A public agency runs a constellation of navigation satellites and has to replace those that wear out. Ships, aircraft and clocks depend on the signals. The same satellites must also hear distress beacons anywhere on Earth and relay them to rescue centres. The agency needs a navigation satellite with a search and rescue repeater, which unfolds by itself after launch. Nobody can repair it in orbit, so this is a premium product: reliability comes before cost, but mass is paid for at every launch.

The satellite keeps one face to the Earth, sends navigation signals between 1,176 and 1,575 MHz, and carries a laser reflector for ranging. It rides on a launcher whose clamp band, envelope and loads are fixed. It must remain open to repair on the ground until shortly before launch.

The maker is a spacecraft integrator with machining, sheet metal, welding, casting, moulding, laminating and electronics at hand, and specialist suppliers of flight equipment.

| Need | Target or limit |
|---|---|
| Volume | 2 a year |
| Orbit and life | 20,200 km, 15 years |
| Power at end of life | 4,500 W at 70 V |
| Eclipse | 1 hour at full power |
| Mass at launch | 4,200 kg at most |
| Own velocity change | 1,500 m/s at least |
| Launcher interface | 1,194 mm clamp band |
| Stowed envelope | 4.6 m diameter about the launch axis; 6.2 m ahead of the separation plane, 0.4 m behind it |
| Launch loads | 6 g along, 2 g across; 10 g on equipment |
| Rescue link | hears 406 MHz, sends 1,544 MHz |
| Distress receiving antenna | at least 3 m from the body, against its noise |
| Mounting walls under electronics | 50 °C at most |
| Attitude control | survives loss of any one momentum actuator |

**Design reasoning**

**What the brief asks of the structure**

Three load cases size most pieces: 6 g along the launch axis on full tanks, 2 g across on the whole craft, and 10 g on equipment. In orbit the forces are tiny; heat, friction and certain release matter there.

**1. A square core inside a flat-walled body**

The body is 3,400 x 1,740 x 2,440 mm. Launch load has to run from the tanks to a 1,194 mm ring. A round central tube of that diameter would be the straightest path, but it leaves 843 − 597 = 246 mm to the side walls, and the tallest electronics unit needs 280 mm. A square box of sandwich panels leaves 356 mm.

The price is a ring that crosses the box only near its corners. Eight aluminium bars between the core's skins take it, each with four M12 screws astride the ring's wall. At 2 g, 3,750 kg with its centre 1.7 m from the deck gives 125 kN m, or about 53 kN on the worst bar in the worst direction and 13 kN a screw if shared evenly.

Panels have 0.76 mm 6061-T6 skins on 25.4 mm aluminium honeycomb. Carbon skins would be lighter and grow less with heat, but they need laminating tools for two craft a year, and the mass limit is met without them.

**2. Tanks that may swell**

One 844 mm fuel tank lies in the core, and two 390 mm oxidiser tanks lie above and below it. They are grade 2 titanium. At 17 bar the fuel shell carries 1.7 x 422 / 4.76 = 151 MPa, against a yield near 275 MPa.

Clamping a tank at both ends would load the core as it swells. Each therefore hangs on one welded skirt, and silicone-cushioned half frames steady the rest. Fuel and tank, about 1,200 kg at 6 g, put 18 kN on each of four rows of five M12.

**3. Wings that fold against the cold walls**

Cells on the body cannot do it: even at 25 % net efficiency 4,500 W takes 13 m² facing the Sun, and a side wall has 8.3 m². Each wing has two panels of 1,990 x 3,600 mm, and the four carry about 22 m² of cells. The cells then need 4,500 / (1,361 x 22) = 15 % net efficiency; triple junction cells start near twice that.

- **Unfolding.** Torsion springs open four hinge lines a wing, and spring latches hold them. A hinge spring gives 2.1 N m open and 7.8 N m folded through 180°. Viscous dampers slow the motion. Motors would add failures for one movement.
- **Holding.** Eight M8 tie bolts a wing, at 12 kN each, draw cones into slotted seats. At 55 K between panel and wall a corner cone moves 1,295 x 23.6e-6 x 55 = 1.7 mm; the slot allows 2.5 mm.
- **Turning.** The Sun moves 360° in 12 hours, or 0.0083°/s. A bare 1.5° stepper is too coarse. A 200:1 strain wave gear gives 0.0075° steps and turns 0.4 N m into 40 N m at half efficiency. Two 28 kg panels have about 60 kg m²; reaching 1.125°/s in a second takes 1.2 N m. The rest covers cold grease and slip ring drag. A preloaded 65 x 85 mm bearing pair carries the wing.

**4. A boom that fits under the launcher's limit**

The distress antenna's long rods span 4 m, so it stands on a boom. One 5.3 m link, hinged at the front of the body, would reach 1.66 m behind the separation plane. Two links of 3,890 and 1,400 mm fold beside each other, and the elbow ends 0.35 m behind it.

Each of the three boom hinges has a 5 mm wire spring: 5.8 N m open, 12.9 N m with the elbow folded. A 250 N m s/rad damper limits that to 3°/s. The latch is estimated to need 1.7 N m. Hinges share the wing drive's bearing housing and hollow shaft.

Four cords and four notched bolts hold boom and antenna at launch. Their seats and cups adjust by 3 mm each way, so the restraints need no machining after welding.

**5. Pointing with one wheel lost**

Three wheels would suffice until one fails. Four stand in a pyramid, canted 35°, so that any three cover all axes. A stainless rim of 3.6 kg stores 0.073 x 628 = 46 N m s at 6,000 rpm. The motor gives 0.04 x 5 = 0.2 N m. Two magnet rods and eighteen hydrazine thrusters unload the wheels, and a 450 N engine makes the climb.

**6. Heat and stored energy**

The craft turns so that the Sun stays off the two walls across the wing axis. Electronics stand on their inner faces, over buried ammonia heat pipes. About 9.5 m² stays open to space. At 40 °C this radiates some 460 W/m², or 4.4 kW.

Fifty-six twin nickel-hydrogen cells make two batteries of 70 V and 100 Ah. An hour at 4.5 kW uses 4.5 of 14 kWh. The packs have their own mirrored radiators on the aft deck.

**7. Antennas, cables and bought equipment**

Twelve wire helices on a separate plate send the navigation signals. Their feeds are mated on the bench. Four more send the 1,544 MHz rescue signal. Radios, clocks, regulators, valves, engines and release devices are bought as flight equipment, bearings and gears in catalogue sizes.

Each wing's 10 mm harness passes a 14.3 mm bore to slip rings rated 40 A; a wing delivers 32 A. At the panel hinges the cables run along the axis, so folding only twists them.

**Making, at two craft a year**

- Skins, brackets and paddles: laser cut, with no dies. Holes that locate are bored or drilled afterwards.
- Launch foot and lip: routed from plate. Two rolled half shells are bonded and screwed onto them, so no weld warps the faces.
- Hold-down tripods: investment cast A356, because three leaning legs waste a solid block. Feet and hub are then ground parallel.
- Engine stand, heat shields and wheel covers: spun.
- Shafts, housings and antenna feet: turned. Hinge fittings: milled from two sides.

**Assembly and service**

1. Bond the panels; set engine, wheels and core on the aft deck.
2. Bolt in the tanks, weld the pipes, close the core, add webs and Earth deck.
3. Equip and wire both radiator walls flat, then screw them on.
4. Add batteries and launch ring; plug in the core's leads.
5. Close the boom wall and zenith wall last. They come off again, once blankets, battens, boom and elbow stay are off, without opening a structural bond or propellant line.
6. Fit antenna plate, mast, blankets, hold-downs, boom and wings.

**Check against the brief**

| Target | Verdict |
|---|---|
| 2 a year | not shown: tooling is limited to jigs, forms and one wax mould, but hours and suppliers' lead times must be added up |
| 20,200 km, 15 years | to be tested: bearings, grease and the in-house circuit boards, which need radiation-screened parts |
| 4,500 W, 70 V | to be tested: area suffices on paper; cell ageing must be worked out first |
| 1 hour eclipse | met: 32 % of rated capacity, before losses |
| 4,200 kg | met by estimate: 2,050 dry + 1,700 propellant = 3,750 kg |
| 1,500 m/s | met by estimate: 2,900 x ln(3,750/2,050) = 1,750 m/s |
| Clamp band | met: 1,194 mm |
| Envelope | met: 4.4 of 4.6 m diameter, 5.5 of 6.2 m ahead, 0.35 of 0.4 m behind |
| Launch loads | panels and inserts to be calculated, then the whole craft tested |
| Rescue link | not shown: at 406 MHz the rods' tips stand 2 m and 0.65 m from the axis, or 2.7 and 0.9 wavelengths; settle rod lengths and link budget before release, then test |
| Antenna 3 m away | met: about 3.9 m from the nearest rod tip to the boom bracket |
| Walls at 50 °C | to be tested, once each wall's heat is added up: about 40 °C only if the heat is shared as the open areas are, 6.4 m² on one wall and 3.1 m² on the other |
| One wheel lost | met in geometry: any three axes span all directions; momentum storage to be compared with the torques of sunlight and gravity |
| Faces the Earth | to be tested: sensors, wheels and control program together |
| Signals, 1,176 to 1,575 MHz | to be tested: the helices are 0.85 to 1.14 wavelengths round |
| Laser reflector | met: 48 corner cubes on the Earth deck |
| Unfolds by itself | to be tested cold, after a sum of spring torque against cable drag |
| Open to repair | not shown: both walls come off, but the hours to strip and refit the boom must be found |

Weak spots: aluminium panels distort more with heat than carbon would. Plain titanium tanks are heavy. The blankets are 2 mm felt, whose heat leak and outgassing must be proved before flight. Each wing has one gear and one set of bearings, although its motor has two windings, so a jam stops the wing. That stays open: the agency must say whether it allows this single failure.

design.py (build123d, millimetres) builds the pieces and their assembly, and ends with product, the parts list, where each made piece names the folder of its shop programs. Its other words: bodies: what moves as one, the first standing still; joins: how the copies of a body hold; joints: a tree, each at 0 in the pose drawn; stops: copies that meet at the end of a range; couples: gears, screws, belts and cables; springs: their two ends; cables: drawn only; order: each copy with the way it comes from, and how far; show: about six seconds of the product at work; stands: false if it is held, hung or bolted down; limbs: a latch, tab or flap that bends as part of its piece; yearly: how many are made in a year; spec: the ratings, loads, sizes and flows of such a product; drives: what moves each axis; tools: tool points with their payload; balances: it walks, flies, swims or balances. Part 1 of 7:

FILE: design.py
from contextlib import contextmanager
from math import acos, atan2, cos, degrees, hypot, radians, sin, sqrt, tan

from build123d import *
from build123d.topology import SkipClean


# Places are measured from the middle of the core: +x aft, y along the wings, the boom toward -z.
NEAR, FAR = -1, 1

BUS_X, BUS_Y, BUS_BOTTOM, BUS_TOP = 1700, 870, -1055, 1385
SKIN, CORE = 0.76, 25.4
WALL = CORE + 2 * SKIN
IN_X, IN_Y = BUS_X - WALL, BUS_Y - WALL
SIDE_Z = 930  # middle of boom wall and zenith wall
IN_Z, OUT_Z = SIDE_Z - WALL / 2, SIDE_Z + WALL / 2
CORE_HALF = 460  # room inside the core box
CORE_MID, CORE_OUT = CORE_HALF + WALL / 2, CORE_HALF + WALL
SPLICE_Z, SPLICE_LAP = 900, 50  # the radiator skins are two sheets each, lapped by a buried strip
SCREW_PITCH = 75
ROW_X = range(-1500, 1501, SCREW_PITCH)
FORE, AFT = -1, 1
COLUMN_Z = {FORE: [s * SCREW_PITCH * (k + 0.5) for s in (-1, 1) for k in range(1, 14)] + [1200], AFT: range(-1000, 1201, 200)}
DECK_CLEAT, DECK_CLEAT_WALL, DECK_CLEAT_LENGTH, DECK_CLEAT_Z, DECK_CLEAT_ROW = 63.5, 6.35, 790, 6.5 * SCREW_PITCH, 48  # it takes the second row of screws
DECK_CLEAT_SCREWS = [k * SCREW_PITCH for k in range(-5, 6)]
DECK_CORE_Z, DECK_SIDE_Y, SIDE_CORE_X = (-750, -150, 150, 750), (-300, 0, 300), (-1400, -500, 300, 1200)
INSERT_DEPTH = 18
# Boom wall and zenith wall stand clear all round and are shimmed. They are notched, so that they come out past the thrusters and their lines;
# small fixed panels fill the notches, but for one that vents the bus
WALL_SHIM, NOTCH_Y, VENT_X, EDGE_PANEL_X, CORNER_PANEL_X = 1.52, 720, -1515, (-11.5 * SCREW_PITCH, -7.5 * SCREW_PITCH), 16.5 * SCREW_PITCH
SIDE_X, SIDE_Y = IN_X - WALL_SHIM, IN_Y - WALL_SHIM
CLEAT, CLEAT_WALL, CLEAT_LENGTH, CLEAT_X = 31.75, 1.6, 900, (-1100, 0, 1100)
HARNESS_HOLE, HARNESS_X, TRUNK_Z, TRUNK_HEIGHT = 70, 1600, 500, 45
TRUNK_Y = IN_Y - TRUNK_HEIGHT
CROSSING_X, CROSSING_Z = 1330, 340  # the harness crosses the core here
BREAK_X, BREAK_HEIGHT, BREAK_SOCKETS, BREAK_FEET = {FORE: -1555, AFT: 1400}, 70, (22, 32), [(0, -62), (0, 62)]  # the core's leads plug into the trunks here
WALL_SOCKET_D, WALL_SOCKET_H = 28, 20
BLANKET = 2
BATTEN, BATTEN_WALL, BATTEN_PLUG, BATTEN_PLUG_LENGTH, BATTEN_X = 19.05, 1.5, 15.875, 20, (-1100, -400, 300, 1000)  # they carry the zenith blanket, and unscrew
BLANKET_Z, BLANKET_AHEAD, BLANKET_TAB_Z = 1055, 100, 740
AFT_BLANKET = [(1420, 900), (1420, -590), (1080, -590), (1080, BUS_BOTTOM), (BUS_X, BUS_BOTTOM), (BUS_X, 900)]
UPPER_BLANKET = [(-BUS_X, BLANKET_Z), (-BUS_X, 880), (-1120, 880), (-1120, 310), (-480, 310), (-480, -310), (320, -310), (320, 310), (940, 310), (940, 760), (BUS_X, 760), (BUS_X, BLANKET_Z)]
LOWER_BLANKET = [(-BUS_X, BUS_BOTTOM), (BUS_X, BUS_BOTTOM), (BUS_X, -880), (940, -880), (940, -310), (-1120, -310), (-1120, -600), (-BUS_X, -600)]
BLANKET_WINDOW, WALL_BOSSES, WALL_BOSS_D, WALL_BOSS_H = 720, [(-1310, z) for z in (480, 640, 800)], 62, 30
TRIM_X, TRIM_Z, TRIM_WIDTH, TRIM_LENGTH = (965, 1110, 1255), -160, 65, 280  # three strips trim the near radiator
SPARE_INSERTS = [(x, z) for x in (1185, 1285, 1385) for z in (100, 220, 340, 460)]  # blanked by screws on the far wall
PIPE_WIDTH, PIPE_HEIGHT = 28, 14
PIPE_LENGTHS = {"Long heat pipe": 1860, "Middle heat pipe": 1310, "Short heat pipe": 1070}
HEAT_PIPES = [("Long heat pipe", -1270, -30, 90), ("Middle heat pipe", -550, -448, -55), ("Short heat pipe", 160, 460, 63), ("Short heat pipe", 985, 470, 63)]
SPREADER_WIDTH, SPREADER_LENGTH, SPREADER_X, SPREADER_Z = 30, 3000, -20, (-720, -260, 260, 720)  # a heat pipe buried under each row of units
PORT_X, PORT_D, PORT_RING_D, PORT_RING_BORE, PORT_CIRCLE = 320, 150, 250, 190, 220

# ---- Wing hold-downs
DRIVE_X, DRIVE_Z = 335, -380
HOLD_STATIONS, HOLD_ROW = (-1195, -445, 445, 1195), 500
HOLD_DOWNS = [(DRIVE_X + u, z) for z in (HOLD_ROW, -HOLD_ROW) for u in HOLD_STATIONS]
TRIPOD_RISE, TRIPOD_APEX, TRIPOD_UNDER, TRIPOD_LEG = 165, 150, 100, 22
TRIPOD_FOOT, TRIPOD_HEEL, TRIPOD_PAD, TRIPOD_TOE = 30, 28, 10, 23
TRIPOD_FEET = [(180, 215), (90, 150), (270, 150)]  # way and reach
CUP_D, CONE_D, CONE_ANGLE, CONE_DEPTH, NUT_THREAD, NUT_GRIP, TIE_BOLT = 50, 34, 30, 8, 20, 18, 8
SEAT_TRAVEL = 2.5  # each seat is a slot that points at the panel's middle; 55 K moves the corner cones 1.7 along it
REST_Z, REST_D, REST_FLANGE_D, REST_SCREWS = -675, 70, 104, 88

# ---- Wing drive; the boom hinges share its housing, output shaft and bearings. z = 0 on the face of its flange
CASE_D, FLANGE_D, FLANGE_T, FLANGE_CIRCLE, CASE_CIRCLE = 106, 140, 8, 124, 96
NOSE_Z, OUTPUT_Z, OUTPUT_D, OUTPUT_CIRCLE, PILOT_D, PILOT_H = 30, 42, 86, 50, 30, 3
PAIR_BORE, PAIR_D, PAIR_WIDTH, PAIR_INNER_D, PAIR_OUTER_BORE = 65, 85, 20, 71, 79  # 71813 pair, back to back
PAIR_Z = NOSE_Z - PAIR_WIDTH
RETAINER_T, CLAMP_T, FLEX_BOSS_T, FLEX_CIRCLE, FLEX_D = 5, 4, 6, 34, 64
SPLINE_FRONT, SPLINE_BACK, SPIGOT_D, SPIGOT_H = -36, -46, 85, 3
MOTOR_BACK, COVER_BACK, STATOR_FRONT, STATOR_LENGTH, STATOR_D, ROTOR_D = -90, -100, -62, 22, 84, 55
SMALL_BORE, SMALL_D, SMALL_WIDTH, SMALL_LIP = 25, 37, 7, 33  # 6805
FRONT_BEARING_Z, REAR_BEARING_Z, ROTOR_SEAT_D, ROTOR_BORE = -59, -94, 28.5, 20
HARNESS_TUBE_D, HARNESS_WALL, HARNESS_SEAT, HARNESS_BORE, HARNESS_BACK, HARNESS_FRONT = 17.462, 1.6, 17.6, 16, -130, 25
POT_D, POT_T, MOTOR_LEAD, LEAD_HOLE = 56, 12, 35, 7
RING_CASE_D, RING_CASE_LENGTH, RING_CASE_FLANGE, SLIP_RING_D, SLIP_RING_FRONT, SLIP_RING_LENGTH = 86, 100, 10, 80, -114, 175
GEAR_RATIO, SHAFT_FLAT, MOTOR_WAVE = 200, 11.7, 2
FLEX_PILOT_D, FLEX_PILOT_H = 24, 8  # the output shaft centres the flexspline within 0.01

# ---- Boom hinge: a damped spring drum between two stop posts
ARBOR_FLANGE, DRUM_ARBOR_D, DRUM_ARBOR_BORE, DRUM_BORE, DRUM_FLOOR, DRUM_BACK, DAMPER_BACK, DAMPER_HUB_D = 3, 47, 43.2, 82, -88.6, -95, -110, 40
DRUM_WIRE, DRUM_SPRING_R, DRUM_TURNS, DRUM_PITCH, DRUM_PRELOAD = 5, 30, 13, 5.2, 130  # 5.8 N m open, 12.9 N m folded at the elbow
# Each end of the spring is a tang in a hole. It presses the coil on a PTFE sleeve with 290 N at most, so 5.2 N m reach the latch, which takes 1.7
DRUM_LEG, TANG_BEND, TANG, TANG_HOLE, DRUM_SLEEVE_D = 10, 10, 5, 5.5, 50
DRUM_ANCHOR, DRUM_ARBOR_HOLE, DRUM_SCREW_HOLE, STOP_D = DRUM_LEG + TANG_BEND, FLEX_PILOT_D + 0.5, 5, 16
DAMPER_D, DAMPER_TOP, JACKET, JACKET_LENGTH = 44, 34, 3, 20  # every damper wears a heated, blanketed jacket

# ---- Wing hinge: the axis is z, the leaf lies along +x under it
LAYER = 56  # from one folded layer to the next
OFFSET = LAYER / 2
LEAF_LENGTH, LEAF_WIDTH, LEAF_T, LUG_R, LUG_T, LUG_PLAY, LEAF_SCREWS, LEAF_COUNTERBORE = 35, 110, 22, 12, 10, 0.2, 40, 15
LEAF_FLOOR, LEAF_BACK = -OFFSET + LEAF_T / 2, -OFFSET - LEAF_T / 2
FLOAT = 3  # the second hinge of a panel line slides so far each way, for 55 K between neighbours
PIN_D, PIN_END, CLIP_GROOVE, CLIP_GROOVE_WIDTH, CLIP_T = 12, 4.7, 9, 1.3, 1.1
SPRING_WIRE, SPRING_R, SPRING_TURNS, SPRING_PITCH, SPRING_LEG, SPRING_PRELOAD = 4, 15, 15, 4.1, 30, 65  # 2.1 N m open, 7.8 N m folded
ARBOR_D, ARBOR_LENGTH = 23, 69
LATCH_T, LATCH_WIDTH, LATCH_Z, LATCH_KNEE, LATCH_TIP, LATCH_ANGLE, LATCH_RADIUS = 0.61, 26, 40, 24, 10, 30, 3
LATCH_ROOT, LATCH_LIFT = 23, 7  # where the strip leaves its screws, and the degrees that free the catch
LATCH_SCREW_X, LATCH_SCREWS, CATCH_X, SWITCH_D, SWITCH_Z, DAMPER_SCREW_X = 28, 14, 14, 8, 7, 24
CATCH_D = 7  # the head of an ISO 4762 M4 screw

WING_TILT = 20
HUB_D, HUB_T, HUB_BORE, HUB_SLOT, HUB_FLOOR = 90, 30, 25, 16, 8
# A wing's harness is 16 AWG 18 wires at 4.1 A each and 14 AWG 26, unbroken from the slip ring to the cells; it forks at the knuckle
WING_HARNESS, WING_BRANCH, TWIST_LENGTH = 10, 7, 300
ROOT_CONDUIT, YOKE_CONDUIT = 22, 16  # loose convoluted sleeves over the same wires
GRIP_AT, GRIP_LENGTH, GRIP_HEIGHT = 30, 12, 23  # the harness is gripped where it leaves the hub
PANEL_LENGTH, PANEL_CHORD, PANEL_SKIN, PANEL_CORE, HINGE_GAP, HINGE_U = 1990, 3600, 0.3, 20, 50, 1200
LINK, FITTING_WIDTH = 470, 64
ROOT_V = IN_Y + OUTPUT_Z + HUB_T + LEAF_LENGTH
KNUCKLE_V = ROOT_V + LINK
YOKE = LINK - DRIVE_Z + OFFSET + HINGE_GAP + PANEL_LENGTH / 2  # folded, the panels are centred on the hold-downs
INNER_V = KNUCKLE_V + YOKE
OUTER_V = INNER_V + PANEL_LENGTH + 2 * HINGE_GAP
STEM, ELBOW_STEM, ARM_STUB, ARM_SPIGOT, ARM_TUBE, ARM_WALL = 140, 40, 70, 60, 50.8, 1.6
ARM_RUN = YOKE - 2 * LEAF_LENGTH - STEM - ELBOW_STEM
ARM_ANGLE = degrees(atan2(HINGE_U, ARM_RUN))
ARM_LENGTH = hypot(HINGE_U, ARM_RUN) - 2 * ARM_STUB
ARM_PLUG = ARM_TUBE - 2 * ARM_WALL - 0.2
BLOCK_HEAD, BLOCK_TONGUE = HINGE_GAP - LEAF_LENGTH, 70
BUSH_D, BUSH_FLANGE_D, BUSH_BORE = 46, 74, 20
CELL_T, CELL_WIDTH, CELL_ROW, CELL_GAP, CELL_EDGE, BAND_U, BAND, BARE_PATCH = 1.2, 966, 76, 12, 1785, 915, 70, (90, 170)
DIODE_PATCHES = (-280, 0, 280)
CUP_TOP = ROOT_V + 2 * LAYER - BUS_Y

BOOM_X, BOOM_Z, BOOM_ANGLE, INNER_BOOM, OUTER_BOOM = -1470, -1365, 17, 3890, 1400
ELBOW_X, ELBOW_Z = BOOM_X + INNER_BOOM * sin(radians(BOOM_ANGLE)), BOOM_Z - INNER_BOOM * cos(radians(BOOM_ANGLE))
WRIST_Z = ELBOW_Z - OUTER_BOOM
INNER_TUBE_D, INNER_TUBE_WALL, OUTER_TUBE_D, TUBE_WALL = 50.8, 3.2, 69.85, 1.6
PADDLE_T, RING_PADDLE_D, OUTPUT_PADDLE_D, TONGUE_WIDTH, TONGUE_HOLES = 15.88, 180, 100, 40, (120, 150)
PLUG_START, PLUG_LAP, PLUG_BODY, PLUG_SPIGOT = 100, 70, 85, 60
BOOM_STEP = OUTPUT_Z + FLANGE_T + PADDLE_T  # the outer link lies beside the inner one
INNER_CLAMPS, OUTER_CLAMPS, CLAMP_EYE = range(400, 3600, 520), (350, 700, 1050), 14
BRACKET_BASE, BRACKET_GUSSET, GUSSET_DEPTH, GUSSET_REACH = 12.7, 9.53, 300, 170
BRACKET_HEIGHT = -BOOM_Z - OUT_Z - BRACKET_BASE
BRACKET_SCREWS = [(x, y) for x in (-140, 140) for y in (-150, 150)]
SNUBBER_AT, SNUBBER_D, SNUBBER_LENGTH, SNUBBER_STEM = (-115, -215), 24, 90, 8
RESTRAINT_X, RESTRAINT_PLATE, STRUT_D, STRUT_WALL, STRUT_RISE, STRUT_LEAN, STRUT_INSET, STRUT_WAYS = (-60, 690, 1610), 6.35, 44.45, 2.4, 360, 50, 48, (90, 180, 270)  # the third, between the outriggers
STRUT_FOOT = STRUT_INSET + STRUT_RISE * tan(radians(STRUT_LEAN))
SADDLE_T, SADDLE_WIDTH, SADDLE_RELIEF, HORN = 19.05, 96, 12, 40  # the seat ends under the boom cable
SADDLE_HEIGHT = -BOOM_Z - OUT_Z - 2 * RESTRAINT_PLATE - STRUT_RISE
SEAT_T, SEAT_SCREWS, SET_ROOM, WIDE_WASHER = 6.35, [(-38, 21), (38, 21)], 3, 2  # seats and lock cups are set to the stowed boom, up to 3 each way
STAY_X, STAY_RADIUS, STAY_FOOT, STAY_TIE, STAY_TOE, STAY_HEEL = 2010, 10, 400, 110, -943, -1003  # a fourth saddle, between the plume shields, steadies the elbow
STAY_BOLTS, TIE_SCREWS = [(y, -958) for y in (-180, -110, 110, 180)], [(48, -25), (48, 25)]
BODY_SIDE, BODY_WALL, BODY_LENGTH, WRIST_DROP, WRIST_STATION = 152.4, 2.4, 1220, 160, 178
COLLAR_T, COLLAR_SIDE, LUG_HALF, LUG_SCREWS = 9.53, 184, 115, (124, 142)
END_COLLAR_SIDE, FRONT_COLLAR_AT, RAIL_R, RAIL_BOSS = 216, BODY_LENGTH - 25, 140, 42
FORWARD_D, FORWARD_START, FORWARD_END, TIP_D, BULKHEAD_T = 114.3, 1100, 2735, 250, 6.35
LONG_ROD_AT, SHORT_ROD_AT, LONG_ROD_TIP, SHORT_ROD_TIP, ROD_D, ROD_WALL = 445, 1035, 2000, 650, 22.225, 0.9
INSULATOR_D, INSULATOR_H, INSULATOR_HOLE, INSULATOR_FLOOR, INSULATOR_BORE = 50, 45, 25, 8, 8
ROD_PLUG, ROD_SPRING, ROD_SPRING_LAP, ROD_SPRING_T = 12, 80, 25, 0.1
ROD_SKEW, ROD_STOW, ROD_RELEASE_AT, ROD_LEAD, ROD_LEAD_AT = 3, 95, 78, (55, 91), 1080  # the long rods fold past the short ones onto the front collar
ROD_FOLD = INSULATOR_H + ROD_SPRING_LAP + ROD_SPRING / 2
LUG_BACK = WRIST_DROP - LUG_SCREWS[1] - 10
# The post that ends the opening, and the way from the moving edge to it
TONGUE_STOP, LUG_STOP = ((74, -(TONGUE_WIDTH + STOP_D) / 2), (0, -1)), ((LUG_BACK - STOP_D / 2, -79), (-1, 0))
STOWED_SPLAY = 6  # between the folded links; the stowed antenna lies parallel to the inner one
# Degrees at which the output stands on its fixed plate, degrees to the stowed pose, and the stop
ROOT_HINGE, ELBOW_HINGE, WRIST_HINGE = (BOOM_ANGLE - 90, 90 - BOOM_ANGLE, TONGUE_STOP), (180 + BOOM_ANGLE, 180 - BOOM_ANGLE - STOWED_SPLAY, TONGUE_STOP), (180, 90 - STOWED_SPLAY, LUG_STOP)
# Stowed, two keels of the antenna stand on four cones in cups on the horns of two saddles; a notched bolt draws each cone home with 8 kN
STOWED_TAIL, STOWED_DROP = BOOM_X + INNER_BOOM - OUTER_BOOM * cos(radians(STOWED_SPLAY)) + WRIST_STATION, OUTER_BOOM * sin(radians(STOWED_SPLAY)) + WRIST_DROP
KEEL_T, KEEL_REACH, KEEL_STEM, LOCK_AHEAD, LOCK_Y = 19.05, 200, 56, 40, (SADDLE_WIDTH + HORN) / 2
LOCK_PAD, LOCK_SHIM, LOCK_CUP_D, LOCK_CUP_H, LOCK_THREAD, LOCK_CONE_D, LOCK_CONE_H, LOCK_COLLAR, LOCK_STUD = 9.53, 3.04, 38, 20, 16, 28, 7, 5, 10
FRONT_KEEL_AT, REAR_KEEL_AT = (STOWED_TAIL - x + LOCK_AHEAD - KEEL_T / 2 for x in RESTRAINT_X[:2])
HORN_HEIGHT = SADDLE_HEIGHT + STOWED_DROP - KEEL_REACH - LOCK_COLLAR - LOCK_CUP_H - LOCK_SHIM - LOCK_PAD
RELEASE_SCREWS, RELEASE_T, ACTUATOR_LENGTH = [(-27, 13), (27, 13)], 24, 50
ROD_START = BODY_SIDE / 2 + INSULATOR_FLOOR
ALTITUDE = WRIST_DROP - WRIST_Z + (LONG_ROD_TIP + ROD_D / 2) / sqrt(2)  # the lower rods end at z = 0

# ---- Earth deck; places are (y, z)
SPACER_H, ARRAY_Z = 23, 30
PLATE_X = -BUS_X - SPACER_H - WALL
PLATE_OUTLINE = [(450, -730), (830, -310), (830, 370), (420, 700), (420, 1200), (190, 1370), (-190, 1370), (-420, 1200), (-420, 700), (-830, 370), (-830, -310), (-450, -730)]
PLATE_SCREWS = [(720, 360), (-720, 360), (720, -320), (-720, -320), (0, -670), (340, 780), (-340, 780), (0, 1300), (390, 105), (-75, 420), (-390, -45), (75, -360)]


def ring(radius, count, start=0, centre=(0, 0)):
    return [(centre[0] + radius * cos(radians(start + k * 360 / count)), centre[1] + radius * sin(radians(start + k * 360 / count))) for k in range(count)]


def corners(x, y, centre=(0, 0)):
    return [(centre[0] + a * x, centre[1] + b * y) for a in (-1, 1) for b in (-1, 1)]


HELICES = ring(230, 4, 45, (0, ARRAY_Z)) + ring(660, 8, 22.5, (0, ARRAY_Z))
WHITE_RODS = ring(500, 8, 0, (0, ARRAY_Z)) + [(250, 1110), (250, 935)]
MAST_AT, WHIP_AT, LONG_RADOME_AT, RESCUE_AT, REFLECTOR_AT, PLATE_SENSOR_AT = (-750, 0), (-350, 1190), (700, -650), (620, 740), (560, -900), (-110, 920)
FOOT_D, FOOT_T, FOOT_SCREWS, SPIGOT, FEED_HOLE = 124, 8, 44, 20, 12
FORMER_D, FORMER_LENGTH, NOSE_LENGTH, NOSE_RECESS = 101.6, 450, 82, 15
# Each element is a right-handed axial-mode helix on an inner tube: 1.14, 0.89 and 0.85 wavelengths round at L1, L2 and L5, 13 degrees of pitch, 11 to 12 dBi
WINDING_TUBE_D, WINDING_WIRE, WINDING_PITCH, WINDING_TURNS, WINDING_LIFT = 66.675, 2.5, 50, 8, 4
WINDING_R = (WINDING_TUBE_D + WINDING_WIRE) / 2 + 0.05
TAPE_T, TAPE_R, TAPES, TAPE_LENGTH = 0.5, FORMER_D / 2 + 0.1, 6, 430
TAPE_WIDTH, TAPE_WRAP, TAPE_CLIP = 36, 312, 4  # degrees
NETWORK_D, NETWORK_FLANGE_D, NETWORK_FLANGE, NETWORK_DEPTH, NETWORK_SOCKETS, NETWORK_SOCKET = 240, 300, 15, 130, 24, 10  # on the back of the antenna plate
NETWORK_FEET, NAVIGATION_SOCKET, CROSSLINK_SOCKET = ring(136, 4), (-740, -540), (740, -540)
ELEMENT_Z, CROSSLINK_ELEMENT, COMMAND_ELEMENT = 26, 370, 70  # quadrifilar elements in the ten white rods and in the whip
RADOME_D, RADOME_PLUG, RADOME, LONG_RADOME, RESCUE_RADOME, RESCUE_PITCH, HALO_D, HALO_HEIGHT = 60.325, 8, 405, 730, 520, 140, 420, 470
RADOME_LAP, RADOME_NOSE, RADOME_TIP = 14, 70, 30
COIL_WIRE, COIL_R, COIL_PITCH, COIL_TURNS, COIL_Z = 2, 27.5, 40, 9, 34  # axial mode: 0.9 wavelength round at 1544 and 1575 MHz, 13 degrees of pitch
DIVIDER_SIDE, DIVIDER_H = 60, 20
MAST_D, MAST_TUBE, MAST_HEAD, MAST_TIP, WHIP_D, WHIP_LENGTH = 69.85, 1406, 110, 60, 31.75, 385
MAST_COLLAR_D, MAST_COLLAR_H, MAST_COLLAR_AT = 96, 50, 1270
MAST_BORE, MAST_FLANGE_D, MAST_FLANGE_T, MAST_LAP, MAST_BOLTS, BACKING_T = 42, 150, 12, 70, ring(62, 6, 30), 9.53
HOOD_SIDE, HOOD_WALL, HOOD_LENGTH, SUN_TUBE, SUN_TUBE_LENGTH, SUN_HEAD = 279.4, 3.2, 250, 69.85, 300, 52
HOOD_AT = (-IN_Y + HOOD_SIDE / 2, BUS_BOTTOM + HOOD_SIDE / 2)
SENSOR_FEET, REFLECTOR_FEET = (88, 40), (140, 70)
AFT_SUN_AT, AFT_SUN_LEAD, AFT_SUN_SIDE, AFT_SUN_H, WING_SUN_SIDE, WING_SUN_H = (790, 1330), (720, 1330), 40, 70, 30, 20

# ---- Thruster mounts
POST_D, POST_LENGTH, POST_LAP, POST_X, POST_SCREWS, POST_BORE, POST_BORE_DEPTH = 88.9, 250, 90, (-1570, 1660), (22, 66), 60, 100
POST_Z = BUS_TOP + BLANKET - POST_LAP
POST_SLOT, POST_SET_SCREWS, POST_SPOT_FACE, INLET_Z, INLET_REACH = 18, (22, 50), 38, 18, 88  # the thruster's own inlet tube leaves by a slot, and is welded 45 clear of the post
POD_T, POD_LENGTH, POD_ROOT, POD_TIP, POD_SCREWS, POD_MODULE, MODULE_SCREWS = 4.76, 270, 200, 125, 120, 180, 80
POD_X, POD_Z, TOP_POD_X, TOP_POD_Z = -730, -1000, 1550, 1290
OUTRIGGER = [(1280, -960), (1280, -1060), (1420, -1430), (1735, -1430), (1735, -1360), (1665, -1060), (1665, -960)]
OUTRIGGER_SCREWS, OUTRIGGER_MODULE = [(x, z) for x in (1340, 1465, 1610) for z in (-974, -1040)], (1570, -1320)
OUTRIGGER_RIBS, RIB_OUTLINE = (1497, 1643), [(8, 0), (460, 0), (460, 12), (130, 42), (40, 42), (8, 20)]  # on its inner face
SHIELD_Y, SHIELD_Z, SHIELD_T, SHIELD_RADIUS, SHIELD_HEIGHT, SHIELD_FLANGE, SHIELD_SCREWS = 560, 940, 3.04, 4, 360, 50, (30, 90)
SHIELD_OUTLINE = [(0, 0), (200, 0), (310, 185), (275, 345), (100, SHIELD_HEIGHT), (0, SHIELD_HEIGHT)]
SHIELD_THRUSTERS, THRUSTER_FEET, SHIELD_LINE = (190, 280), (95, 155), (525, 880)

# ---- Batteries
BATTERY_Z, BATTERY_LENGTH, BATTERY_HEIGHT, BATTERY_T, BATTERY_RADIUS, BATTERY_FLANGE, BATTERY_BORDER = (582, -262), 515, 735, 6.35, 10, 85, 36
BATTERY_SCREWS, BATTERY_SCREW_IN = (-204, -68, 68, 204), 62  # between the rows of cells
RETAINER_IN, RETAINER_SHEET, RETAINER_RADIUS, RETAINER_FLANGE, RETAINER_SCREW_IN, BATTERY_LEAD_IN = 136, 4.76, 8, 52, 172, 205
CELL_D, CELL_LENGTH, CELL_PITCH, CELL_STEP, CELL_MIDDLE = 114, 225, 136, 120, 204  # the cells end 55 ahead of the clamp band
CELL_CHAIN = [(-1, 1), (-1, 2), (0, 2), (1, 2), (1, 1), (0, 1), (0, 0), (1, 0), (0, -1), (1, -1), (1, -2), (0, -2), (-1, -2), (-1, -1)]  # in series
CELL_PLACES, CELL_POLE = [(CELL_MIDDLE + i * CELL_STEP, k * CELL_PITCH) for i, k in CELL_CHAIN], 12
CELL_SLEEVE, CELL_SLEEVE_LENGTH, CELL_HOLE, FUSE_AT, FUSE_POLES, FUSE_H = 0.5, 180, CELL_D + 1.4, (100, -5), 25, 30
PACK_COVER, PACK_COVER_RADIUS = [(0, 258), (400, 258), (BATTERY_LENGTH - 4, BATTERY_T)], 20  # it falls away from the clamp band
# A milled knee at each end of a pack stands on a bar between the deck's skins: 10 g across the wall puts 2.3 kN on a bolt
KNEE_WIDTH, KNEE_WEB, KNEE_RIM, KNEE_FOOT, KNEE_Z, KNEE_HEIGHT, KNEE_SCREWS, KNEE_GAUGE, KNEE_NOTCH = 34, 6, 12, 232, 348, 390, (60, 215, 370), 10, 22
KNEE_BOLTS, FLANGE_HALF = [(y, s * KNEE_GAUGE) for y in (56, 184, 219) for s in (-1, 1)], KNEE_Z - KNEE_WIDTH / 2 - 3
KNEE_ANCHOR_AT, KNEE_ANCHOR_LENGTH, INLAY_WIDTH = 204, 320, 38.1

# ---- Propulsion and launch ring
FUEL_WALL, FUEL_DOME_WALL, OXIDISER_WALL, FUEL_BLOCK, OXIDISER_BLOCK, SHIM, BOND = 4.76, 3.04, 2.28, 31.75, 12.7, 3.04, 0.05
# Each tank stands on a welded skirt, bolted to the core beyond the reach of its swelling: 18 to 21 kN at 6 g on each row of five M12
SKIRT_T, SKIRT_LAP, SKIRT_GAP, FUEL_SKIRT, OXIDISER_SKIRT, SKIRT_ROW = 3.04, 40, 3, 300, 250, 45
MOUNT_LENGTH, MOUNT_BOLTS, NUT_BAR, NUT_BAR_WIDTH, TANK_ANCHOR_LENGTH, TANK_ANCHOR_WIDTH = 170, [(32 * k, 0) for k in range(-2, 3)], 12.7, 22.225, 240, 76.2
CUSHION, CUSHION_LIP, CUSHION_SQUEEZE = 6, 8, 0.4  # silicone between vessel and frame; it takes up a bottle's 1 mm of swelling, and a rolled shell's scatter
FUEL_D, FUEL_SHELL, OXIDISER_D, OXIDISER_SHELL, OXIDISER_X = 2 * (CORE_HALF - FUEL_BLOCK - SHIM - SKIRT_T - BOND), 1460, 390, 1700, 180
OXIDISER_Z = CORE_OUT + OXIDISER_BLOCK + SHIM + SKIRT_T + BOND + OXIDISER_D / 2
FUEL_MOUNT_X, OXIDISER_MOUNT_X = (FUEL_SHELL - MOUNT_LENGTH) / 2 + FUEL_SKIRT, OXIDISER_X + (OXIDISER_SHELL - MOUNT_LENGTH) / 2 + OXIDISER_SKIRT
BOSS_HOLE, BOSS_D, BOSS_T, BOSS_STUB, BOSS_BORE, PIPE_D, PIPE_WALL, PIPE_BEND = 30, 50, 5, 35, 7.7, 9.525, 0.9, 40
HELIUM_X, HELIUM_SHELL, HELIUM_LINE = -1335, 230, (-1040, 315)
HELIUM_HALF = HELIUM_SHELL / 2 + 175
BOTTLE_KNEE_X, BOTTLE_SCREWS = HELIUM_X + HELIUM_HALF, [(-KNEE_GAUGE, 0), (KNEE_GAUGE, 0)]  # the blind aft boss is bolted to a knee
REGULATOR_X, GAS_VALVE_X, GAS_BRANCH_Y, GAS_PORT, GAS_PORT_H, GAS_COIL = -1300, -1450, {"fuel": 110, "oxidiser": 210}, 55, 26, 55
GAS_SERVICE = {name: (120 * k, -840) for k, name in enumerate(("fuel relief", "fuel vent", "helium fill", "oxidiser vent", "oxidiser relief"), -2)}  # on the Earth deck
LIQUID_SERVICE, SERVICE_HOLE, SERVICE_FEET, SERVICE_STUB = {"fuel fill": (0, -800), "oxidiser fill": (0, 800)}, 18, [(-28, 0), (28, 0)], 10  # on the aft deck
TRAP_D, TRAP_H, TRAP_WALL, VANE_T, VANE_WIDTH = 140, 90, 1.5, 1.9, 50
HEATER_T, HEATER_WIDTH, HEATER_ARC, BATTERY_HEATER = 0.5, 90, 60, 600
FRAME_T, FRAME_RADIUS, FRAME_FLANGE, FRAME_SPLIT, FUEL_FRAME, OXIDISER_FRAME = 2.28, 3, 45, 25, 2 * CORE_HALF - 4, 2 * (OXIDISER_Z - CORE_OUT) - 4
VALVE_X, VALVE_HALF, VALVE_STUB, VALVE_FEET, ENGINE_PIPES = 1530, 50, 25, (110, 40), 40
STAND_T, STAND_HEIGHT, STAND_TOP_R, STAND_FOOT_R, STAND_RIM_R, STAND_CIRCLE, STAND_HOLE = 1.9, 213, 95, 190, 235, 440, 90
ENGINE_CIRCLE, ENGINE_INLET, ENGINE_LENGTH, NOZZLE_D, ENGINE_FEET = 140, 90, 520, 280, ring(STAND_CIRCLE / 2, 6, 30)
# Three polished cones on ceramic spacers hide the chamber from ring and deck; of its 8 kW about 200 W pass
HEAT_SHIELDS, HEAT_SHIELD_T, HEAT_SHIELD_R, HEAT_SHIELD_H, ISOLATOR, ISOLATOR_D = 3, 0.61, 300, 215, 5, 14
LAUNCH_D, LAUNCH_T, LAUNCH_HEIGHT, LAUNCH_FOOT, LAUNCH_LAP = 1194, 7.94, 459, 25.4, 50
LIP_D, LIP_EDGE, LIP_FLANK, LIP_PILOT_D, LIP_PILOT, LIP_KEY = 1215, 5.7, 15, 1184.3, 4, 8  # the spacecraft's side of a 1194 clamp band
LIP_NECK, LIP_LAP, LIP_BORE, LIP_SPIGOT, LIP_SCREWS = 20, 30, 1158, LAUNCH_D - 2 * LAUNCH_T - 0.3, 24
LIP_ROOT = LIP_EDGE + (LIP_D - LAUNCH_D) / 2 * tan(radians(LIP_FLANK))
# Nothing is welded. A jig holds foot and lip parallel, and screws draw two half shells onto their spigots, into epoxy paste; no rolled edge locates anything
SHELL_END_GAP, SHELL_SEAM, STRAP_T, STRAP_ARC = 1, 0.4, 3.04, 12  # seam and arc in degrees
LAUNCH_LENGTH = LAUNCH_HEIGHT - LAUNCH_FOOT - LIP_NECK - 2 * SHELL_END_GAP
STRAP_D, STRAP_LENGTH = LAUNCH_D - 2 * LAUNCH_T - 2 * BOND, LAUNCH_LENGTH - 2 * LAUNCH_LAP
LIP_ANGLES, LAP_ANGLES, LAP_SCREW_Z = [(k + 0.5) * 360 / LIP_SCREWS for k in range(LIP_SCREWS)], [45 + 90 * k + s * a for k in range(4) for s in (-1, 1) for a in (2, 6, 10, 14, 18, 35)], 28
FOOT_OUTER_R, FOOT_INNER_R, EAR_OUTER_R, EAR_INNER_R, EAR_ARC, RING_SCREW_R = 605, 550, 655, 528, 38, 563
ANCHOR_T, ANCHOR_WIDTH, ANCHOR_LENGTH, ANCHOR_ACROSS, ANCHOR_BOLTS, WASHER = CORE, 190.5, 230, 347, [(s, 0) for s in (-80, -54, 54, 80)], 2.5
DECK_BLOCKS = [(*p, 90) for p in corners(CORE_MID, ANCHOR_ACROSS)] + [(*p, 0) for p in corners(ANCHOR_ACROSS, CORE_MID)]
RING_SCREWS = ring(RING_SCREW_R, 4, 16) + ring(RING_SCREW_R, 4, -16)

# ---- Reaction wheels
WHEEL_Y, WHEEL_CANT, WHEEL_D, WHEEL_FLOOR, WHEEL_RIM_H, WHEEL_RIM_BORE, WHEEL_CIRCLE, WHEEL_FEET = 270, 35, 360, 8, 16, 322, 350, 60
SEAL_BORE, SEAL_CORD, SEAL_GROOVE, SEAL_DEPTH = 332, 2.5, 3.4, 2
SEAL_INSIDE = SEAL_BORE - 0.4
WHEEL_BOSS_H, SPINDLE_FOOT_D, WHEEL_STATOR_Z, WHEEL_STATOR_H, WHEEL_STATOR_BORE, WHEEL_STATOR_D, WHEEL_ROTOR_D = 14, 20, 23, 16, 30, 66, 76
SPINDLE_PILOT, SPINDLE_FLANGE_D, SPINDLE_FLANGE, SPINDLE_CIRCLE, SPINDLE_SHOULDER = 5, 56, 4, 44, 21
WHEEL_BORE, WHEEL_BEARING_D, WHEEL_BEARING_W, LOWER_BEARING_Z, UPPER_BEARING_Z = 15, 35, 11, 43, 70  # 6202
WHEEL_TOP = UPPER_BEARING_Z + WHEEL_BEARING_W
FLYWHEEL_D, FLYWHEEL_RIM_BORE, FLYWHEEL_T, FLYWHEEL_Z, FLYWHEEL_BORE, FLYWHEEL_CIRCLE, WHEEL_HUB_D, SPOKE = 310, 256, 19.05, 53, 44, 64, 84, 20
TRIM_HOLES, VENT_AT = ring((FLYWHEEL_D + FLYWHEEL_RIM_BORE) / 4, 24), (0, -125)
COVER_T, COVER_R, COVER_WALL_H, COVER_CROWN = 2.28, 159, 65, 87
STAND_SHEET, STAND_RADIUS, STAND_WIDTH, STAND_SPAN, STAND_MIDDLE, STAND_FOOT = 4.76, 6, 170, 164, 120, 40
STAND_WEB, STAND_WEB_AT, STAND_WEB_LIFT = 3.04, 76, 22  # a welded web closes each end, so the stand cannot sway
STAND_BOLTS, CLINCH_HOLE = corners(STAND_SPAN / 2 + 22, 60), 6.4
DRIVER_HOLE, DRIVER_HOLE_Z = 24, 80  # a straight driver reaches the wheel's upper screws through the long leg
WHEEL_BOARD, WHEEL_BOARD_AT, WHEEL_BOARD_HOLES, WHEEL_SOCKET_AT, SOCKET_D = (70, 80), 105, (30, 35), (0, 125), 20
WHEEL_SUPPLY_PLUG, WHEEL_MOTOR_PLUG, WHEEL_HALL_PLUG = (0, 33), (-28, 0), (-12, -33)

# ---- Units on the radiator walls: length, width, height, plugs, kg
UNITS = {
    "L-band transmitter": (504, 300, 210, 4, 29), "Triplexer": (504, 300, 260, 6, 27), "Crosslink transponder": (424, 300, 230, 4, 25),
    "Rescue repeater": (424, 220, 150, 3, 12), "Command transponder": (344, 220, 160, 3, 9), "Burst detector processor": (424, 300, 250, 4, 28),
    "Rubidium clock": (264, 140, 150, 2, 6.4), "Mission data unit": (504, 300, 280, 6, 40), "Computer": (344, 300, 220, 4, 17),
    "Remote terminal": (424, 300, 200, 6, 19), "Gyro unit": (344, 220, 150, 2, 7), "Power regulator": (504, 300, 280, 6, 42),
    "Power converter": (424, 300, 180, 4, 20), "Arming unit": (264, 220, 140, 4, 7), "Heater controller": (424, 220, 140, 4, 8)}
UNIT_FOOT, UNIT_INSET = 6, 36
# So shared out, they put the stowed craft's centre of mass within 1 of the engine's axis, full or dry; the engine's isolators are ground to aim it at the centre as weighed
UNIT_PLACES = {
    NEAR: [*(("L-band transmitter", x, z) for z in (720, 260) for x in (-1240, -660, -80)), ("Triplexer", -1240, -260), ("Command transponder", 560, 260), ("Command transponder", 1000, 260),
           ("Rescue repeater", -1240, -720), ("Rescue repeater", -620, -720), ("Heater controller", -80, -720), ("Remote terminal", 1000, -260), ("Power converter", 1000, -720)],
    FAR: [*(("Rubidium clock", x, 720) for x in (-1240, -860, -480)), ("Remote terminal", 560, 720), ("Mission data unit", -1240, 260), ("Computer", -660, 260), ("Computer", -80, 260),
          ("Burst detector processor", 560, 260), ("Burst detector processor", -1240, -260), ("Power regulator", 1000, -260),
          ("Arming unit", -1240, -720), ("Crosslink transponder", -620, -720), ("Crosslink transponder", -80, -720), ("Gyro unit", 560, -720), ("Power converter", 1000, -720)]}
# A prime and a spare drive unit, each behind 9 mm of aluminium all round against the radiation belt
CASE_AT, CASE_LENGTH, CASE_WIDTH, CASE_HEIGHT, CASE_WALL, CASE_FLOOR, CASE_BOSS, CASE_LEAD_HOLE, CASE_LEAD_Z, LID_T = [(-660, -260), (-200, -260)], 344, 220, 47, 9, 9, 15, 12, 33, 9.53
DRIVE_BOARD, DRIVE_BOARD_HOLES, DRIVE_PLUG_PITCH, DRIVE_PLUG_Y = (240, 150), [(x, y) for x in (-110, 0, 110) for y in (-69, 69)], 44, 57
LID_SCREWS = [(x, y * (CASE_WIDTH - CASE_WALL) / 2) for x in (-110, 110) for y in (-1, 1)]
MAGNET_RODS, MAGNET_ROD_FEET = [(-700, -200, 0), (900, 0, 90)], corners(350, 32)

PITCH = {3: 0.5, 4: 0.7, 5: 0.8, 6: 1.0, 8: 1.25, 10: 1.5, 12: 1.75, 16: 2.0, 20: 2.5}
CLEAR = {3: 3.4, 4: 4.5, 5: 5.5, 6: 6.6, 8: 9, 12: 13.5, 20: 21}
LOW, HIGH = (Align.CENTER, Align.CENTER, Align.MIN), (Align.CENTER, Align.CENTER, Align.MAX)


def turned_by(points, angle, centre=(0, 0)):
    c, s = cos(radians(angle)), sin(radians(angle))
    return [(centre[0] + x * c - y * s, centre[1] + x * s + y * c) for x, y in points]


def sized(points, d):
    return [(x, y, d) for x, y in points]


def rectangle(x0, y0, x1, y1):
    return [(x0, y0), (x1, y0), (x1, y1), (x0, y1)]


def unit_feet(length, width, centre=(0, 0)):
    return corners(length / 2 - 12, width / 2 - 30, centre)


def row_between(x0, x1):
    return [x for x in ROW_X if x0 < x < x1]


def under_heat_pipe(x, z):
    offsets = [turned_by([(x - a, z - b)], -angle)[0] for _, a, b, angle in HEAT_PIPES]
    return any(abs(along) < PIPE_LENGTHS[name] / 2 + 8 and abs(across) < PIPE_WIDTH / 2 + 8 for (along, across), (name, *_) in zip(offsets, HEAT_PIPES))


# ---- Sandwich panels: outline, through holes (x, y, d), potted inserts (x, y, thread), edge inserts (x, y, way in), and bores and slots in the core alone
ROW_SCREWS = [(x, z) for z in (SIDE_Z, 0, -SIDE_Z) for x in ROW_X if (z or abs(x - PORT_X) > PORT_RING_D / 2 + 8) and not under_heat_pipe(x, z)]
END_SCREWS = [(end * (BUS_X - WALL / 2), z) for end, column in COLUMN_Z.items() for z in column] + [(DECK_CLEAT_ROW - IN_X, up * DECK_CLEAT_Z + z) for up in (1, -1) for z in DECK_CLEAT_SCREWS]
BATTEN_SCREWS = [(x, BUS_TOP - BATTEN / 2) for x in BATTEN_X]
WALL_SCREWS = ROW_SCREWS + END_SCREWS + BATTEN_SCREWS
BREAK_PANELS = [(x, up * TRUNK_Z) for x in BREAK_X.values() for up in (1, -1)]
TRIPOD_HOLES = [turned_by([(reach, 0)], way)[0] for way, reach in TRIPOD_FEET]
POD_HOLES = [(-POD_SCREWS / 2, 0), (POD_SCREWS / 2, 0)]
RADIATOR_OUTSIDE = (sized(ring(PORT_CIRCLE / 2, 6, 30, (PORT_X, 0)) + [(DRIVE_X + s * REST_SCREWS / 2, REST_Z) for s in (-1, 1)] + SPARE_INSERTS, 5)
                    + sized([p for at in HOLD_DOWNS for p in turned_by(TRIPOD_HOLES, 0, at)] + [(x, POST_Z + z) for x in POST_X for z in POST_SCREWS], 6))
RADIATOR_INSIDE = (sized(ring(FLANGE_CIRCLE / 2, 6, 0, (DRIVE_X, DRIVE_Z)) + [p for at in BREAK_PANELS for p in turned_by(BREAK_FEET, 0, at)], 5)
                   + sized(sorted({p for side in UNIT_PLACES.values() for name, x, z in side for p in unit_feet(*UNITS[name][:2], (x, z))} | {p for at in CASE_AT for p in unit_feet(CASE_LENGTH, CASE_WIDTH, at)}), 6)
                   + sized(turned_by(POD_HOLES, 0, (POD_X, POD_Z)) + turned_by(POD_HOLES, 0, (TOP_POD_X, TOP_POD_Z)) + OUTRIGGER_SCREWS, 6))
RADIATOR = dict(outline=rectangle(-BUS_X, BUS_BOTTOM, BUS_X, BUS_TOP), inserts=RADIATOR_OUTSIDE + RADIATOR_INSIDE, edges=[],
                holes=sized(WALL_SCREWS, CLEAR[5]) + sized(HOLD_DOWNS, FEED_HOLE) + [(DRIVE_X, DRIVE_Z, CASE_D + 1), (PORT_X, 0, PORT_D)],
                slots=[(SPREADER_X, z, SPREADER_LENGTH, SPREADER_WIDTH) for z in SPREADER_Z])
DECK_SCREWS = [(s * CORE_MID, z) for s in (-1, 1) for z in DECK_CORE_Z] + [(y, s * SIDE_Z) for s in (-1, 1) for y in DECK_SIDE_Y]
DECKS = {end: dict(outline=rectangle(-IN_Y, BUS_BOTTOM, IN_Y, BUS_TOP), edges=[(s * IN_Y, z, (-s, 0)) for s in (-1, 1) for z in column]) for end, column in COLUMN_Z.items()}
FOOT_HOLES = [(-FOOT_SCREWS / 2, 0), (FOOT_SCREWS / 2, 0)]
RESCUE_RODS = corners(RESCUE_PITCH / 2, RESCUE_PITCH / 2, RESCUE_AT)
HOOD_LEAD, PLATE_LEAD = (HOOD_AT[0], HOOD_AT[1] + 105), (PLATE_SENSOR_AT[0], PLATE_SENSOR_AT[1] - 105)
DECK_RODS = [LONG_RADOME_AT, *RESCUE_RODS]
EARTH_DECK = dict(DECKS[FORE], holes=sized(DECK_SCREWS + [p for at in DECK_RODS for p in turned_by(FOOT_HOLES, 0, at)], CLEAR[5]) + sized(turned_by(MAST_BOLTS, 0, MAST_AT), CLEAR[6])
                  + sized([*DECK_RODS, MAST_AT], FEED_HOLE) + [(0, ARRAY_Z, NETWORK_D + 10)] + sized([HOOD_LEAD, PLATE_LEAD], 16) + sized(GAS_SERVICE.values(), SERVICE_HOLE)
                  + sized([NAVIGATION_SOCKET, CROSSLINK_SOCKET], WALL_SOCKET_D),
                  inserts=sized(PLATE_SCREWS, 6) + sized(corners(*SENSOR_FEET, HOOD_AT) + corners(*REFLECTOR_FEET, REFLECTOR_AT), 5)
                  + sized([p for at in GAS_SERVICE.values() for p in turned_by(SERVICE_FEET, 0, at)], 5))
WHEELS = [((a * WHEEL_Y, b * OXIDISER_Z), degrees(atan2(b, a))) for a in (-1, 1) for b in (-1, 1)]
WHEEL_BOLTS = [turned_by(STAND_BOLTS, way, at) for at, way in WHEELS]
SHIELDS = [(side * SHIELD_Y, up) for side in (NEAR, FAR) for up in (1, -1)]
SHIELD_BOLT_Y = SHIELD_FLANGE - 18
BATTERY_LEADS = [(side * (BUS_Y - BATTERY_LEAD_IN), z) for side in (NEAR, FAR) for z in BATTERY_Z]
LAUNCH_BOLTS = [p for y, z, way in DECK_BLOCKS for p in turned_by(ANCHOR_BOLTS, way, (y, z))]
PACK_KNEES = [(side * (BUS_Y - BATTERY_T), z + s * KNEE_Z, 90 + 90 * side) for side in (NEAR, FAR) for z in BATTERY_Z for s in (-1, 1)]
DECK_HEADS = DECK_SCREWS + [p for bolts in WHEEL_BOLTS for p in bolts]

AFT_DECK = dict(DECKS[AFT], holes=sized(DECK_HEADS + ENGINE_FEET, CLEAR[5]) + sized(LAUNCH_BOLTS, CLEAR[12]) + [(0, 0, 80)] + sized(BATTERY_LEADS, 24) + sized([*corners(*SHIELD_LINE), AFT_SUN_LEAD], 16)
                + sized(LIQUID_SERVICE.values(), SERVICE_HOLE) + sized([p for y, z, way in PACK_KNEES for p in turned_by(KNEE_BOLTS, way, (y, z))], CLEAR[6]),
                slots=[(y, z, *(ANCHOR_WIDTH, INLAY_WIDTH)[::-1 if way else 1]) for y, z, way in DECK_BLOCKS]
                + [(*turned_by([(KNEE_ANCHOR_AT, 0)], way, (y, z))[0], KNEE_ANCHOR_LENGTH, INLAY_WIDTH) for y, z, way in PACK_KNEES],
                inserts=sized(RING_SCREWS + STAY_BOLTS + [(side * (BUS_Y - y), z + dz) for side in (NEAR, FAR) for y in (BATTERY_SCREW_IN, RETAINER_SCREW_IN) for z in BATTERY_Z for dz in BATTERY_SCREWS], 6)
                + sized(corners(*VALVE_FEET) + [(y + up * SHIELD_BOLT_Y, up * (SHIELD_Z + z)) for y, up in SHIELDS for z in SHIELD_SCREWS], 5)
                + sized([p for at in (*LIQUID_SERVICE.values(), AFT_SUN_AT) for p in turned_by(SERVICE_FEET, 0, at)], 5))
SIDE_SCREWS = [(x, s * CORE_MID) for s in (-1, 1) for x in SIDE_CORE_X]
RESTRAINT_HOLES = [turned_by([(STRUT_FOOT + 60, 0)], way)[0] for way in STRUT_WAYS]
LINE_X, LINE_Y, BAY_LINE_Y = 1480, 785, 680
BOOM_LEAD = (BOOM_X + 60, 620)
SHIM_RUNS = {"Short": (VENT_X, EDGE_PANEL_X[0]), "Long": (EDGE_PANEL_X[1], CORNER_PANEL_X)}
SIDE_EDGE = [(EDGE_PANEL_X[0], SIDE_Y), (EDGE_PANEL_X[0], NOTCH_Y), (EDGE_PANEL_X[1], NOTCH_Y), (EDGE_PANEL_X[1], SIDE_Y), (CORNER_PANEL_X, SIDE_Y), (CORNER_PANEL_X, NOTCH_Y), (SIDE_X, NOTCH_Y)]
SIDE_WALL = dict(outline=[(-SIDE_X, SIDE_Y), *SIDE_EDGE, *((x, -y) for x, y in SIDE_EDGE[::-1]), (VENT_X, -SIDE_Y), (VENT_X, -NOTCH_Y), (-SIDE_X, -NOTCH_Y)],
                 holes=sized(SIDE_SCREWS, CLEAR[5]) + [(*BOOM_LEAD, WALL_SOCKET_D)],
                 inserts=sized(turned_by(BRACKET_SCREWS, 0, (BOOM_X, BOOM_STEP)), 8) + sized([p for x in RESTRAINT_X for p in turned_by(RESTRAINT_HOLES, 0, (x, 0))], 6)
                 + sized([p for x, y, way in MAGNET_RODS for p in turned_by(MAGNET_ROD_FEET, way, (x, y))], 5),
                 edges=[(x, s * SIDE_Y, (0, -s)) for s in (-1, 1) for run in SHIM_RUNS.values() for x in row_between(*run)] + [(s * SIDE_X, y, (-s, 0)) for s in (-1, 1) for y in DECK_SIDE_Y])


def notch_panel(x0, x1, holes):
    return dict(outline=rectangle(x0 + WALL_SHIM, NOTCH_Y + WALL_SHIM, x1 - WALL_SHIM, IN_Y), holes=holes, inserts=[], edges=[(x, IN_Y, (0, -1)) for x in row_between(x0, x1)])


EDGE_PANEL, CORNER_PANEL = notch_panel(*EDGE_PANEL_X, []), notch_panel(CORNER_PANEL_X, IN_X, [(LINE_X, LINE_Y, 30)])
ANCHOR_SLOTS = [(IN_X - ANCHOR_LENGTH / 2, s * ANCHOR_ACROSS, ANCHOR_LENGTH, ANCHOR_WIDTH) for s in (-1, 1)] + [(FUEL_MOUNT_X, 0, TANK_ANCHOR_LENGTH, TANK_ANCHOR_WIDTH)]
FUEL_MOUNT_HOLES, OXIDISER_MOUNT_HOLES = (sized(turned_by(MOUNT_BOLTS, 0, (x, 0)), CLEAR[12]) for x in (FUEL_MOUNT_X, OXIDISER_MOUNT_X))
CORE_SIDE = dict(outline=rectangle(-IN_X, -IN_Z, IN_X, IN_Z), inserts=[], slots=ANCHOR_SLOTS,
                 holes=sized([(x, s * z) for s in (-1, 1) for x, z in ((CROSSING_X, CROSSING_Z), (CROSSING_X, 560), (-HARNESS_X, CROSSING_Z), (-HARNESS_X, 850))], HARNESS_HOLE) + FUEL_MOUNT_HOLES,
                 edges=[(s * IN_X, z, (-s, 0)) for s in (-1, 1) for z in DECK_CORE_Z] + [(x, s * IN_Z, (0, -s)) for s in (-1, 1) for x in SIDE_CORE_X])
PIPE_NOTCH = VALVE_X - 30
CORE_CROSS = dict(outline=[(-IN_X, -CORE_HALF), (IN_X, -CORE_HALF), (IN_X, -25), (PIPE_NOTCH, -25), (PIPE_NOTCH, 25), (IN_X, 25), (IN_X, CORE_HALF), (-IN_X, CORE_HALF)],
                  holes=[(HELIUM_LINE[0], s * HELIUM_LINE[1], 50) for s in (-1, 1)] + FUEL_MOUNT_HOLES + OXIDISER_MOUNT_HOLES + sized(turned_by(KNEE_BOLTS, 0, (BOTTLE_KNEE_X, 0)), CLEAR[6]), inserts=[], edges=[],
                  slots=ANCHOR_SLOTS + [(OXIDISER_MOUNT_X, 0, TANK_ANCHOR_LENGTH, TANK_ANCHOR_WIDTH), (BOTTLE_KNEE_X + KNEE_ANCHOR_AT, 0, KNEE_ANCHOR_LENGTH, INLAY_WIDTH)])
WEB_NOTCH = [(FUEL_MOUNT_X + s * MOUNT_LENGTH / 2, CORE_OUT + rise) for s, rise in ((-1, 0), (-1, 18), (1, 18), (1, 0))]  # over the tank's bolts
WEB_END = [(IN_X, CORE_OUT), (IN_X, 710), (HARNESS_X - 50, 710), (HARNESS_X - 50, IN_Y)]  # its corners are open, so that the trunk enters sideways
WEB = dict(outline=WEB_END + [(-x, y) for x, y in WEB_END[::-1]] + WEB_NOTCH, holes=[], inserts=[], edges=[(x, IN_Y, (0, -1)) for x, z in ROW_SCREWS if z == 0])
HELIX_FEEDS = [(y, z - WINDING_R) for y, z in HELICES]
ANTENNA_PLATE = dict(outline=PLATE_OUTLINE, edges=[], inserts=sized(corners(*SENSOR_FEET, PLATE_SENSOR_AT), 5) + sized(turned_by(NETWORK_FEET, 0, (0, ARRAY_Z)), 6),
                     holes=sized(PLATE_SCREWS + turned_by(MAST_BOLTS, 0, MAST_AT), CLEAR[6]) + sized([p for at in HELICES + WHITE_RODS for p in turned_by(FOOT_HOLES, 0, at)], CLEAR[5])
                     + sized([*HELIX_FEEDS, *WHITE_RODS, MAST_AT], FEED_HOLE) + [(*WHIP_AT, WHIP_D + 0.2), (*PLATE_LEAD, 16)])
GROMMET_WALL, LEAD_GROMMET = 0.8, 12
LINED = {"Radiator": (RADIATOR, [FEED_HOLE]), "Earth deck": (EARTH_DECK, [FEED_HOLE, 16]), "Aft deck": (AFT_DECK, [16, 24]), "Corner panel": (CORNER_PANEL, [30]), "Core side": (CORE_SIDE, [HARNESS_HOLE]),
         "Antenna plate": (ANTENNA_PLATE, [FEED_HOLE, 16])}  # the holes that cables pass
BUSHES = [(s * HOLD_ROW, u) for s in (-1, 1) for u in HOLD_STATIONS]


# ======== Sketches and features that many pieces use
def flat(outline, holes=(), corner=0):
    """An outline (corners, or a diameter) less round holes (x, y, d)."""
    with BuildSketch() as sketch:
        if isinstance(outline, list):
            area = sum(a[0] * b[1] - a[1] * b[0] for a, b in zip(outline, outline[1:] + outline[:1]))
            Polygon(*(outline if area > 0 else outline[::-1]), align=None)
            if corner:
                fillet(sketch.vertices(), corner)
        else:
            Circle(outline / 2)
        for d in sorted({hole[2] for hole in holes}):
            with Locations(*[hole[:2] for hole in holes if hole[2] == d]):
                Circle(d / 2, mode=Mode.SUBTRACT)
    return sketch.sketch


def half_section(*steps):
    """Half the section of a turned piece, from corners (diameter, z) or (diameter, z, chamfer)."""
    points = []
    for before, (d, z, *broken), after in zip(steps[-1:] + steps[:-1], steps, steps[1:] + steps[:1]):
        corner = Vector(d / 2, z)
        points += [corner + (Vector(n[0] / 2, n[1]) - corner).normalized() * broken[0] for n in (before, after)] if broken else [corner]
    with BuildSketch(Plane.XZ) as sketch:
        Polygon(*[(p.X, p.Y) for p in points], align=None)
    return sketch.sketch


def strip(points, thickness, radius, plane=Plane.XZ):
    """The section of bent sheet: points run along one face, and the metal lies to their left."""
    points = [Vector(*p) for p in points]
    ways = [(b - a).normalized() for a, b in zip(points, points[1:])]
    lefts = [Vector(-w.Y, w.X) for w in ways]
    other = [p + (a + b) * (thickness / (1 + a.dot(b))) for p, a, b in zip(points, lefts[:1] + lefts, lefts + lefts[-1:])]
    with BuildSketch(plane) as sketch:
        Polygon(*[(p.X, p.Y) for p in points + other[::-1]], align=None)
        for k in range(1, len(points) - 1):
            inside, outside = (other[k], points[k]) if ways[k - 1].cross(ways[k]).Z > 0 else (points[k], other[k])
            fillet(sketch.vertices().sort_by_distance(inside)[0], radius)
            fillet(sketch.vertices().sort_by_distance(outside)[0], radius + thickness)
    return sketch.sketch


def tube(d, wall):
    return flat(d, [(0, 0, d - 2 * wall)])


def annulus(d, bore):
    return flat(d, [(0, 0, bore)])


def box_tube(side, wall):
    with BuildSketch() as sketch:
        Rectangle(side, side)
        Rectangle(side - 2 * wall, side - 2 * wall, mode=Mode.SUBTRACT)
    return sketch.sketch


def frame(origin, z, x):
    return Plane(origin=origin, x_dir=x, z_dir=z).location


def on(points, z=0, up=1):
    """Places on the plane at z; they look up (1) or down (-1)."""
    return [Pos(x, y, z) * Rot(0 if up > 0 else 180, 0, 0) for x, y in points]


def drill(places, d, depth):
    with Locations(*places):
        Cylinder(d / 2, depth, align=HIGH, mode=Mode.SUBTRACT)


def tap(places, d, depth):
    """A blind thread; the core hole runs on under it."""
    drill(places, d, depth)
    drill(places, round(d - PITCH[d], 1), depth + 2 * PITCH[d])


def radial(d, z, angles):
    """Places on a cylinder about z that look outward."""
    return [Rot(0, 0, angle) * frame((d / 2, 0, z), (1, 0, 0), (0, 0, 1)) for angle in angles]


def rolled(d, wall, length, start, arc):
    """Part of a cylinder about z."""
    revolve(Rot(0, 0, start) * half_section(*rectangle(d - 2 * wall, -length / 2, d, length / 2)), Axis.Z, arc)


def flat_bar(length, width, height, holes, middle=0):
    with BuildPart() as bar:
        extrude(flat(rectangle(middle - length / 2, -width / 2, middle + length / 2, width / 2), holes), height)
    return bar.part


# ======== Standard parts
def make_screw(d, length):
    with BuildPart() as screw:
        head = {3: 5.5, 4: 7, 5: 8.5, 6: 10, 8: 13, 12: 18}[d]
        revolve(half_section((0, -length), (d, -length, d / 10), (d, 0), (head, 0), (head, d, d / 10), (0, d)), Axis.Z)
        with BuildSketch(Plane.XY.offset(d)):
            RegularPolygon({3: 2.5, 4: 3, 5: 4, 6: 5, 8: 6, 12: 10}[d] / 2, 6, major_radius=False)
        extrude(amount=-0.55 * d, mode=Mode.SUBTRACT)
    return screw.part


def make_button_screw(d, length):
    with BuildPart() as screw:
        head, high = {4: 7.6, 5: 9.5, 6: 10.5, 8: 14}[d], 0.55 * d
        revolve(half_section((0, -length), (d, -length, d / 10), (d, 0), (head, 0), (head, 0.2 * high), (0.8 * head, 0.65 * high), (0.45 * head, high), (0, high)), Axis.Z)
        with BuildSketch(Plane.XY.offset(high)):
            RegularPolygon({4: 2.5, 5: 3, 6: 4, 8: 5}[d] / 2, 6, major_radius=False)
        extrude(amount=-0.6 * high, mode=Mode.SUBTRACT)
    return screw.part


def make_set_screw(d, length):
    with BuildPart() as screw:
        revolve(half_section((0, -length), (d, -length, d / 10), (d, 0, d / 10), (0, 0)), Axis.Z)
        with BuildSketch():
            RegularPolygon(d / 4, 6, major_radius=False)
        extrude(amount=-0.4 * d, mode=Mode.SUBTRACT)
    return screw.part


def make_ring(d, bore, width):
    """A bearing ring, a magnet ring, a washer, or a part of a sensor or damper."""
    with BuildPart() as part:
        extrude(annulus(d, bore), width)
    return part.part
